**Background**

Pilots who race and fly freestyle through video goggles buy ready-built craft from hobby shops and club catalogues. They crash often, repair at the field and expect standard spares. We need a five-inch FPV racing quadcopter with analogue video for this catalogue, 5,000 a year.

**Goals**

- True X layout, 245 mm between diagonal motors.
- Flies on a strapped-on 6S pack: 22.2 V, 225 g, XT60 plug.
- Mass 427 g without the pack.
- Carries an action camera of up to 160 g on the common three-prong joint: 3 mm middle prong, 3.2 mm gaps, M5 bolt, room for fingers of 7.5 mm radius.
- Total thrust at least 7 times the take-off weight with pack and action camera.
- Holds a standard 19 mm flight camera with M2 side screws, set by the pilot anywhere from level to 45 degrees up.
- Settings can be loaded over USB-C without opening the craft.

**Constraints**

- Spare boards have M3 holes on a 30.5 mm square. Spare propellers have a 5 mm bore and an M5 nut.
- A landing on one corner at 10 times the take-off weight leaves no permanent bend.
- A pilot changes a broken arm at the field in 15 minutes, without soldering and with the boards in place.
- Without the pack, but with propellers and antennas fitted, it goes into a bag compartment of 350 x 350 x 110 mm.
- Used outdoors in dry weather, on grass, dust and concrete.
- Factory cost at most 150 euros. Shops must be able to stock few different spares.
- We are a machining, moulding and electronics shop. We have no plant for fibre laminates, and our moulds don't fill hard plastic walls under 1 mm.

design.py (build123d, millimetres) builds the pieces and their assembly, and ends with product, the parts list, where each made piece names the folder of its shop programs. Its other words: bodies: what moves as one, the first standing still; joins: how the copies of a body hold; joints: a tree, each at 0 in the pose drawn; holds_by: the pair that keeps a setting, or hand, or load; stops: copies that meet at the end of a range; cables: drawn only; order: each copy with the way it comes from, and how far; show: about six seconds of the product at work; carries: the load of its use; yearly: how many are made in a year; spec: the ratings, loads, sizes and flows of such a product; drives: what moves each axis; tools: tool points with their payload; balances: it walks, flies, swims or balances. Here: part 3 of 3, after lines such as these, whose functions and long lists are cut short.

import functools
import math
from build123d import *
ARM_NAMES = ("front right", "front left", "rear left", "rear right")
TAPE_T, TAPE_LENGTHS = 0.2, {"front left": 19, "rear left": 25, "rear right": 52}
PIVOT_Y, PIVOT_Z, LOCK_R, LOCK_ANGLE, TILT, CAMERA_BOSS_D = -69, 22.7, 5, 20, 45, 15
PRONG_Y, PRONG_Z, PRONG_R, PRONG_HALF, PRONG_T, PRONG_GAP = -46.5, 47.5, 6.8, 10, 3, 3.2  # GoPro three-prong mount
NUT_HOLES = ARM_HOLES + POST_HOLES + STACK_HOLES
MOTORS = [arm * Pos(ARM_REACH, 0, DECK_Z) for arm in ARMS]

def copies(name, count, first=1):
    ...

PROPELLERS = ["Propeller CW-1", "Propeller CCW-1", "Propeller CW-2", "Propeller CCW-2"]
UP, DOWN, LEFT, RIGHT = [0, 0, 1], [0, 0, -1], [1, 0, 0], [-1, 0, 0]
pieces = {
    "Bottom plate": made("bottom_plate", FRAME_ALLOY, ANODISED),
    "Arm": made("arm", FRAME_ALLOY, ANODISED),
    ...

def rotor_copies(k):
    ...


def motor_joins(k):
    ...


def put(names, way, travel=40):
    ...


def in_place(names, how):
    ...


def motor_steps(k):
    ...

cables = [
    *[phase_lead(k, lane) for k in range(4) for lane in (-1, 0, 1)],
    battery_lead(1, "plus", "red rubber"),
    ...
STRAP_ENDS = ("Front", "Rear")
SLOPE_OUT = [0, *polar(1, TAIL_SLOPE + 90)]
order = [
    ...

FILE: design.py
    put(copies("Post screw", 4), DOWN), put(copies("Front standoff", 2) + copies("Mid standoff", 2), UP),
    *[step for k in range(4) for step in motor_steps(k)],
    in_place(["Lead sleeve-1", "Lead sleeve-2", "Lead sleeve-3"], "threaded"), in_place("Lead wrap-1", "wound"),
    put(copies("Transmitter spacer", 4), UP), put("Video transmitter-1", UP), put(copies("Transmitter screw", 4), DOWN), put("Receiver-1", UP),
    {"group": "speed controller", "steps": [{"put": ["Speed controller-1"]}, put("Harness socket-1", UP, 10), put("Capacitor-1", UP, 15), put(copies("Grommet", 4), UP, 10)]},
    put("@speed controller", UP), put(copies("Lead channel", 4), UP, 10), in_place([f"Tape {name}-1" for name in TAPE_LENGTHS], "wound"), put(copies("Stack spacer", 4), UP),
    {"group": "flight controller", "steps": [{"put": ["Flight controller-1"]}, put("Harness socket-2", DOWN, 10),
                                             put(["Camera socket-1", "Rear socket-1", "Receiver socket-1", "USB socket-1"], UP, 10), put(copies("Grommet", 4, 5), UP, 10)]},
    put("@flight controller", UP), put(copies("Stack lock nut", 4), UP),
    {"group": "nose", "steps": [{"put": ["Camera-1", "Camera lens-1"]}, put("Cage left-1", LEFT), put("Wave washer-1", LEFT),
                                put(["Camera screw-1", "Camera screw-3"], LEFT), put("Cage right-1", RIGHT), put("Wave washer-2", RIGHT), put("Camera screw-2", RIGHT)]},
    put("@nose", UP), put(copies("Cage screw", 2), DOWN), put("Chin bumper-1", DOWN), put(copies("Belly screw", 2), DOWN),
    {"group": "tail", "steps": [{"put": ["Tail left-1"]}, put("Battery plug-1", RIGHT), put("Video antenna-1", RIGHT), put("Receiver antenna-1", RIGHT, 50), put("Tail right-1", RIGHT, 50),
                                put("Tail nut-1", RIGHT), put("Tail screw-1", LEFT), put(copies("Plug screw", 2), SLOPE_OUT), put(copies("Tail standoff", 2), UP)]},
    put("@tail", UP, 60), put("Tail skid-1", DOWN), put(copies("Belly screw", 2, 3), DOWN), put("Lead yoke-1", UP),
    in_place("Cable tie-1", "tied"), put("Top plate-1", UP), put("Action camera mount-1", UP), put(copies("Top screw", 6) + copies("Rail screw", 2), UP), put("Battery pad-1", UP),
    *[{"put": [cover], "path": [[side, 0, 0], [0, 0, 40]]} for cover, side in (("Cover left-1", 1), ("Cover right-1", -1))],
    put(["Cover screw-1", "Cover tail screw-1"], LEFT, 15), put(["Cover screw-2", "Cover tail screw-2"], RIGHT, 15),
    put(PROPELLERS, UP), put(copies("Propeller nut", 4), UP),
    put(copies("Buckle", 2), UP), in_place([f"{end} strap-1" for end in STRAP_ENDS], "threaded"),  # each strap is sewn round its buckle on the bench first
    in_place([*copies("Buckle seam", 2), *[f"{end} edge seam-1" for end in STRAP_ENDS]], "threaded"),
]

ROTOR_NAMES = [f"{name} rotor" for name in ARM_NAMES]
SENSES = (-1, 1, -1, 1)  # seen from above, the front propellers sweep outward


def spin(turns):
    return {name: sense * 360 * turns for name, sense in zip(ROTOR_NAMES, SENSES)}


product = {
    "name": "Five-inch FPV freestyle quadcopter",
    "yearly": 5000,
    "pieces": pieces,
    "bodies": {"frame": ["Bottom plate-1"], "camera": ["Camera-1", "Camera lens-1", *copies("Camera screw", 3), *copies("Wave washer", 2)],
               **{name: rotor_copies(k) for k, name in enumerate(ROTOR_NAMES)}},
    "joins": [
        *[join for k in range(4) for join in motor_joins(k)],
        *[[nut, "Centre plate-1", "press"] for nut in copies("Press nut", len(NUT_HOLES))],
        *[[f"Lead channel-{n}", f"Arm-{n}", "glue"] for n in range(1, 5)],  # double-sided tape
        *[[f"Tape {name}-1", f"Arm-{ARM_NAMES.index(name) + 1}", "glue"] for name in TAPE_LENGTHS],
        ["Tail left-1", "Tail standoff-1", "press"], ["Tail right-1", "Tail standoff-2", "press"],
        *[["Lead yoke-1", post, "press"] for post in copies("Tail standoff", 2)],
        ["Video antenna-1", "Tail left-1", "clamp"], ["Video antenna-1", "Tail right-1", "clamp"],
        ["Receiver-1", "Bottom plate-1", "glue"], ["Battery pad-1", "Top plate-1", "glue"],  # foam tape and a self-adhesive back
        ["Cable tie-1", "Capacitor-1", "tie"],
        *[[part, "Speed controller-1", "solder"] for part in ("Capacitor-1", "Harness socket-1")],
        *[[part, "Flight controller-1", "solder"] for part in ("Harness socket-2", "Camera socket-1", "Rear socket-1", "Receiver socket-1", "USB socket-1")],
        *[[seam, f"{end} strap-1", "sew"] for n, end in enumerate(STRAP_ENDS, 1) for seam in (f"Buckle seam-{n}", f"{end} edge seam-1")],
        *[[f"Buckle-{n}", f"{end} strap-1", "linked"] for n, end in enumerate(STRAP_ENDS, 1)],  # in the eye that the buckle seam closes
        *[[f"{end} strap-1", "Top plate-1", "tie"] for end in STRAP_ENDS],  # round the plate, and shut by hook and loop
    ],
    "joints": [
        *[{"name": name, "type": "hinge", "on": "frame", "moves": name, "at": list(motor.position), "axis": UP} for name, motor in zip(ROTOR_NAMES, MOTORS)],
        {"name": "camera tilt", "type": "hinge", "on": "frame", "moves": "camera", "at": [0, PIVOT_Y, PIVOT_Z], "axis": RIGHT, "range": [0, TILT], "holds_by": ["Camera-1", "Cage left-1"]},
    ],
    "stops": [{"joint": "camera tilt", "at": tilt, "between": ["Camera screw-3", "Cage left-1"]} for tilt in (0, TILT)],
    # 5.3 mN m/A at 30 A, and at 38 A for a burst, which gives 32,000 rpm and 18 N of thrust
    "drives": [{"joint": name, "by": [f"Winding-{k + 1}", f"Flux ring-{k + 1}"], "rated": 0.16, "peak": 0.2, "speed": 32000 * 6} for k, name in enumerate(ROTOR_NAMES)],
    "tools": [{"on": "Action camera mount-1", "at": [0, PRONG_Y, PRONG_Z], "payload_kg": 0.16}],
    "balances": True,  # it flies
    "cables": cables,
    "order": order,
    "show": [{"move": {"camera tilt": 35}, "seconds": 1}, {"move": spin(1), "seconds": 1.2}, {"move": spin(9), "seconds": 3, "steady": True},
             {"move": {**spin(10), "camera tilt": 0}, "seconds": 1}],
    "carries": [{"on": ["Battery pad-1"], "newtons": 24}],  # the 225 g pack at full thrust, 11 g
    "spec": {"grams": 427, "volts": 22.2, "mates": [["Centre plate-1", "holes 30.5"], ["Motor shaft-1", "M5"]],
             "loads": [{"on": "Motor base-1", "newtons": 18, "way": UP, "at": list(MOTORS[0].position)}]},  # full thrust; the four arms are alike
}
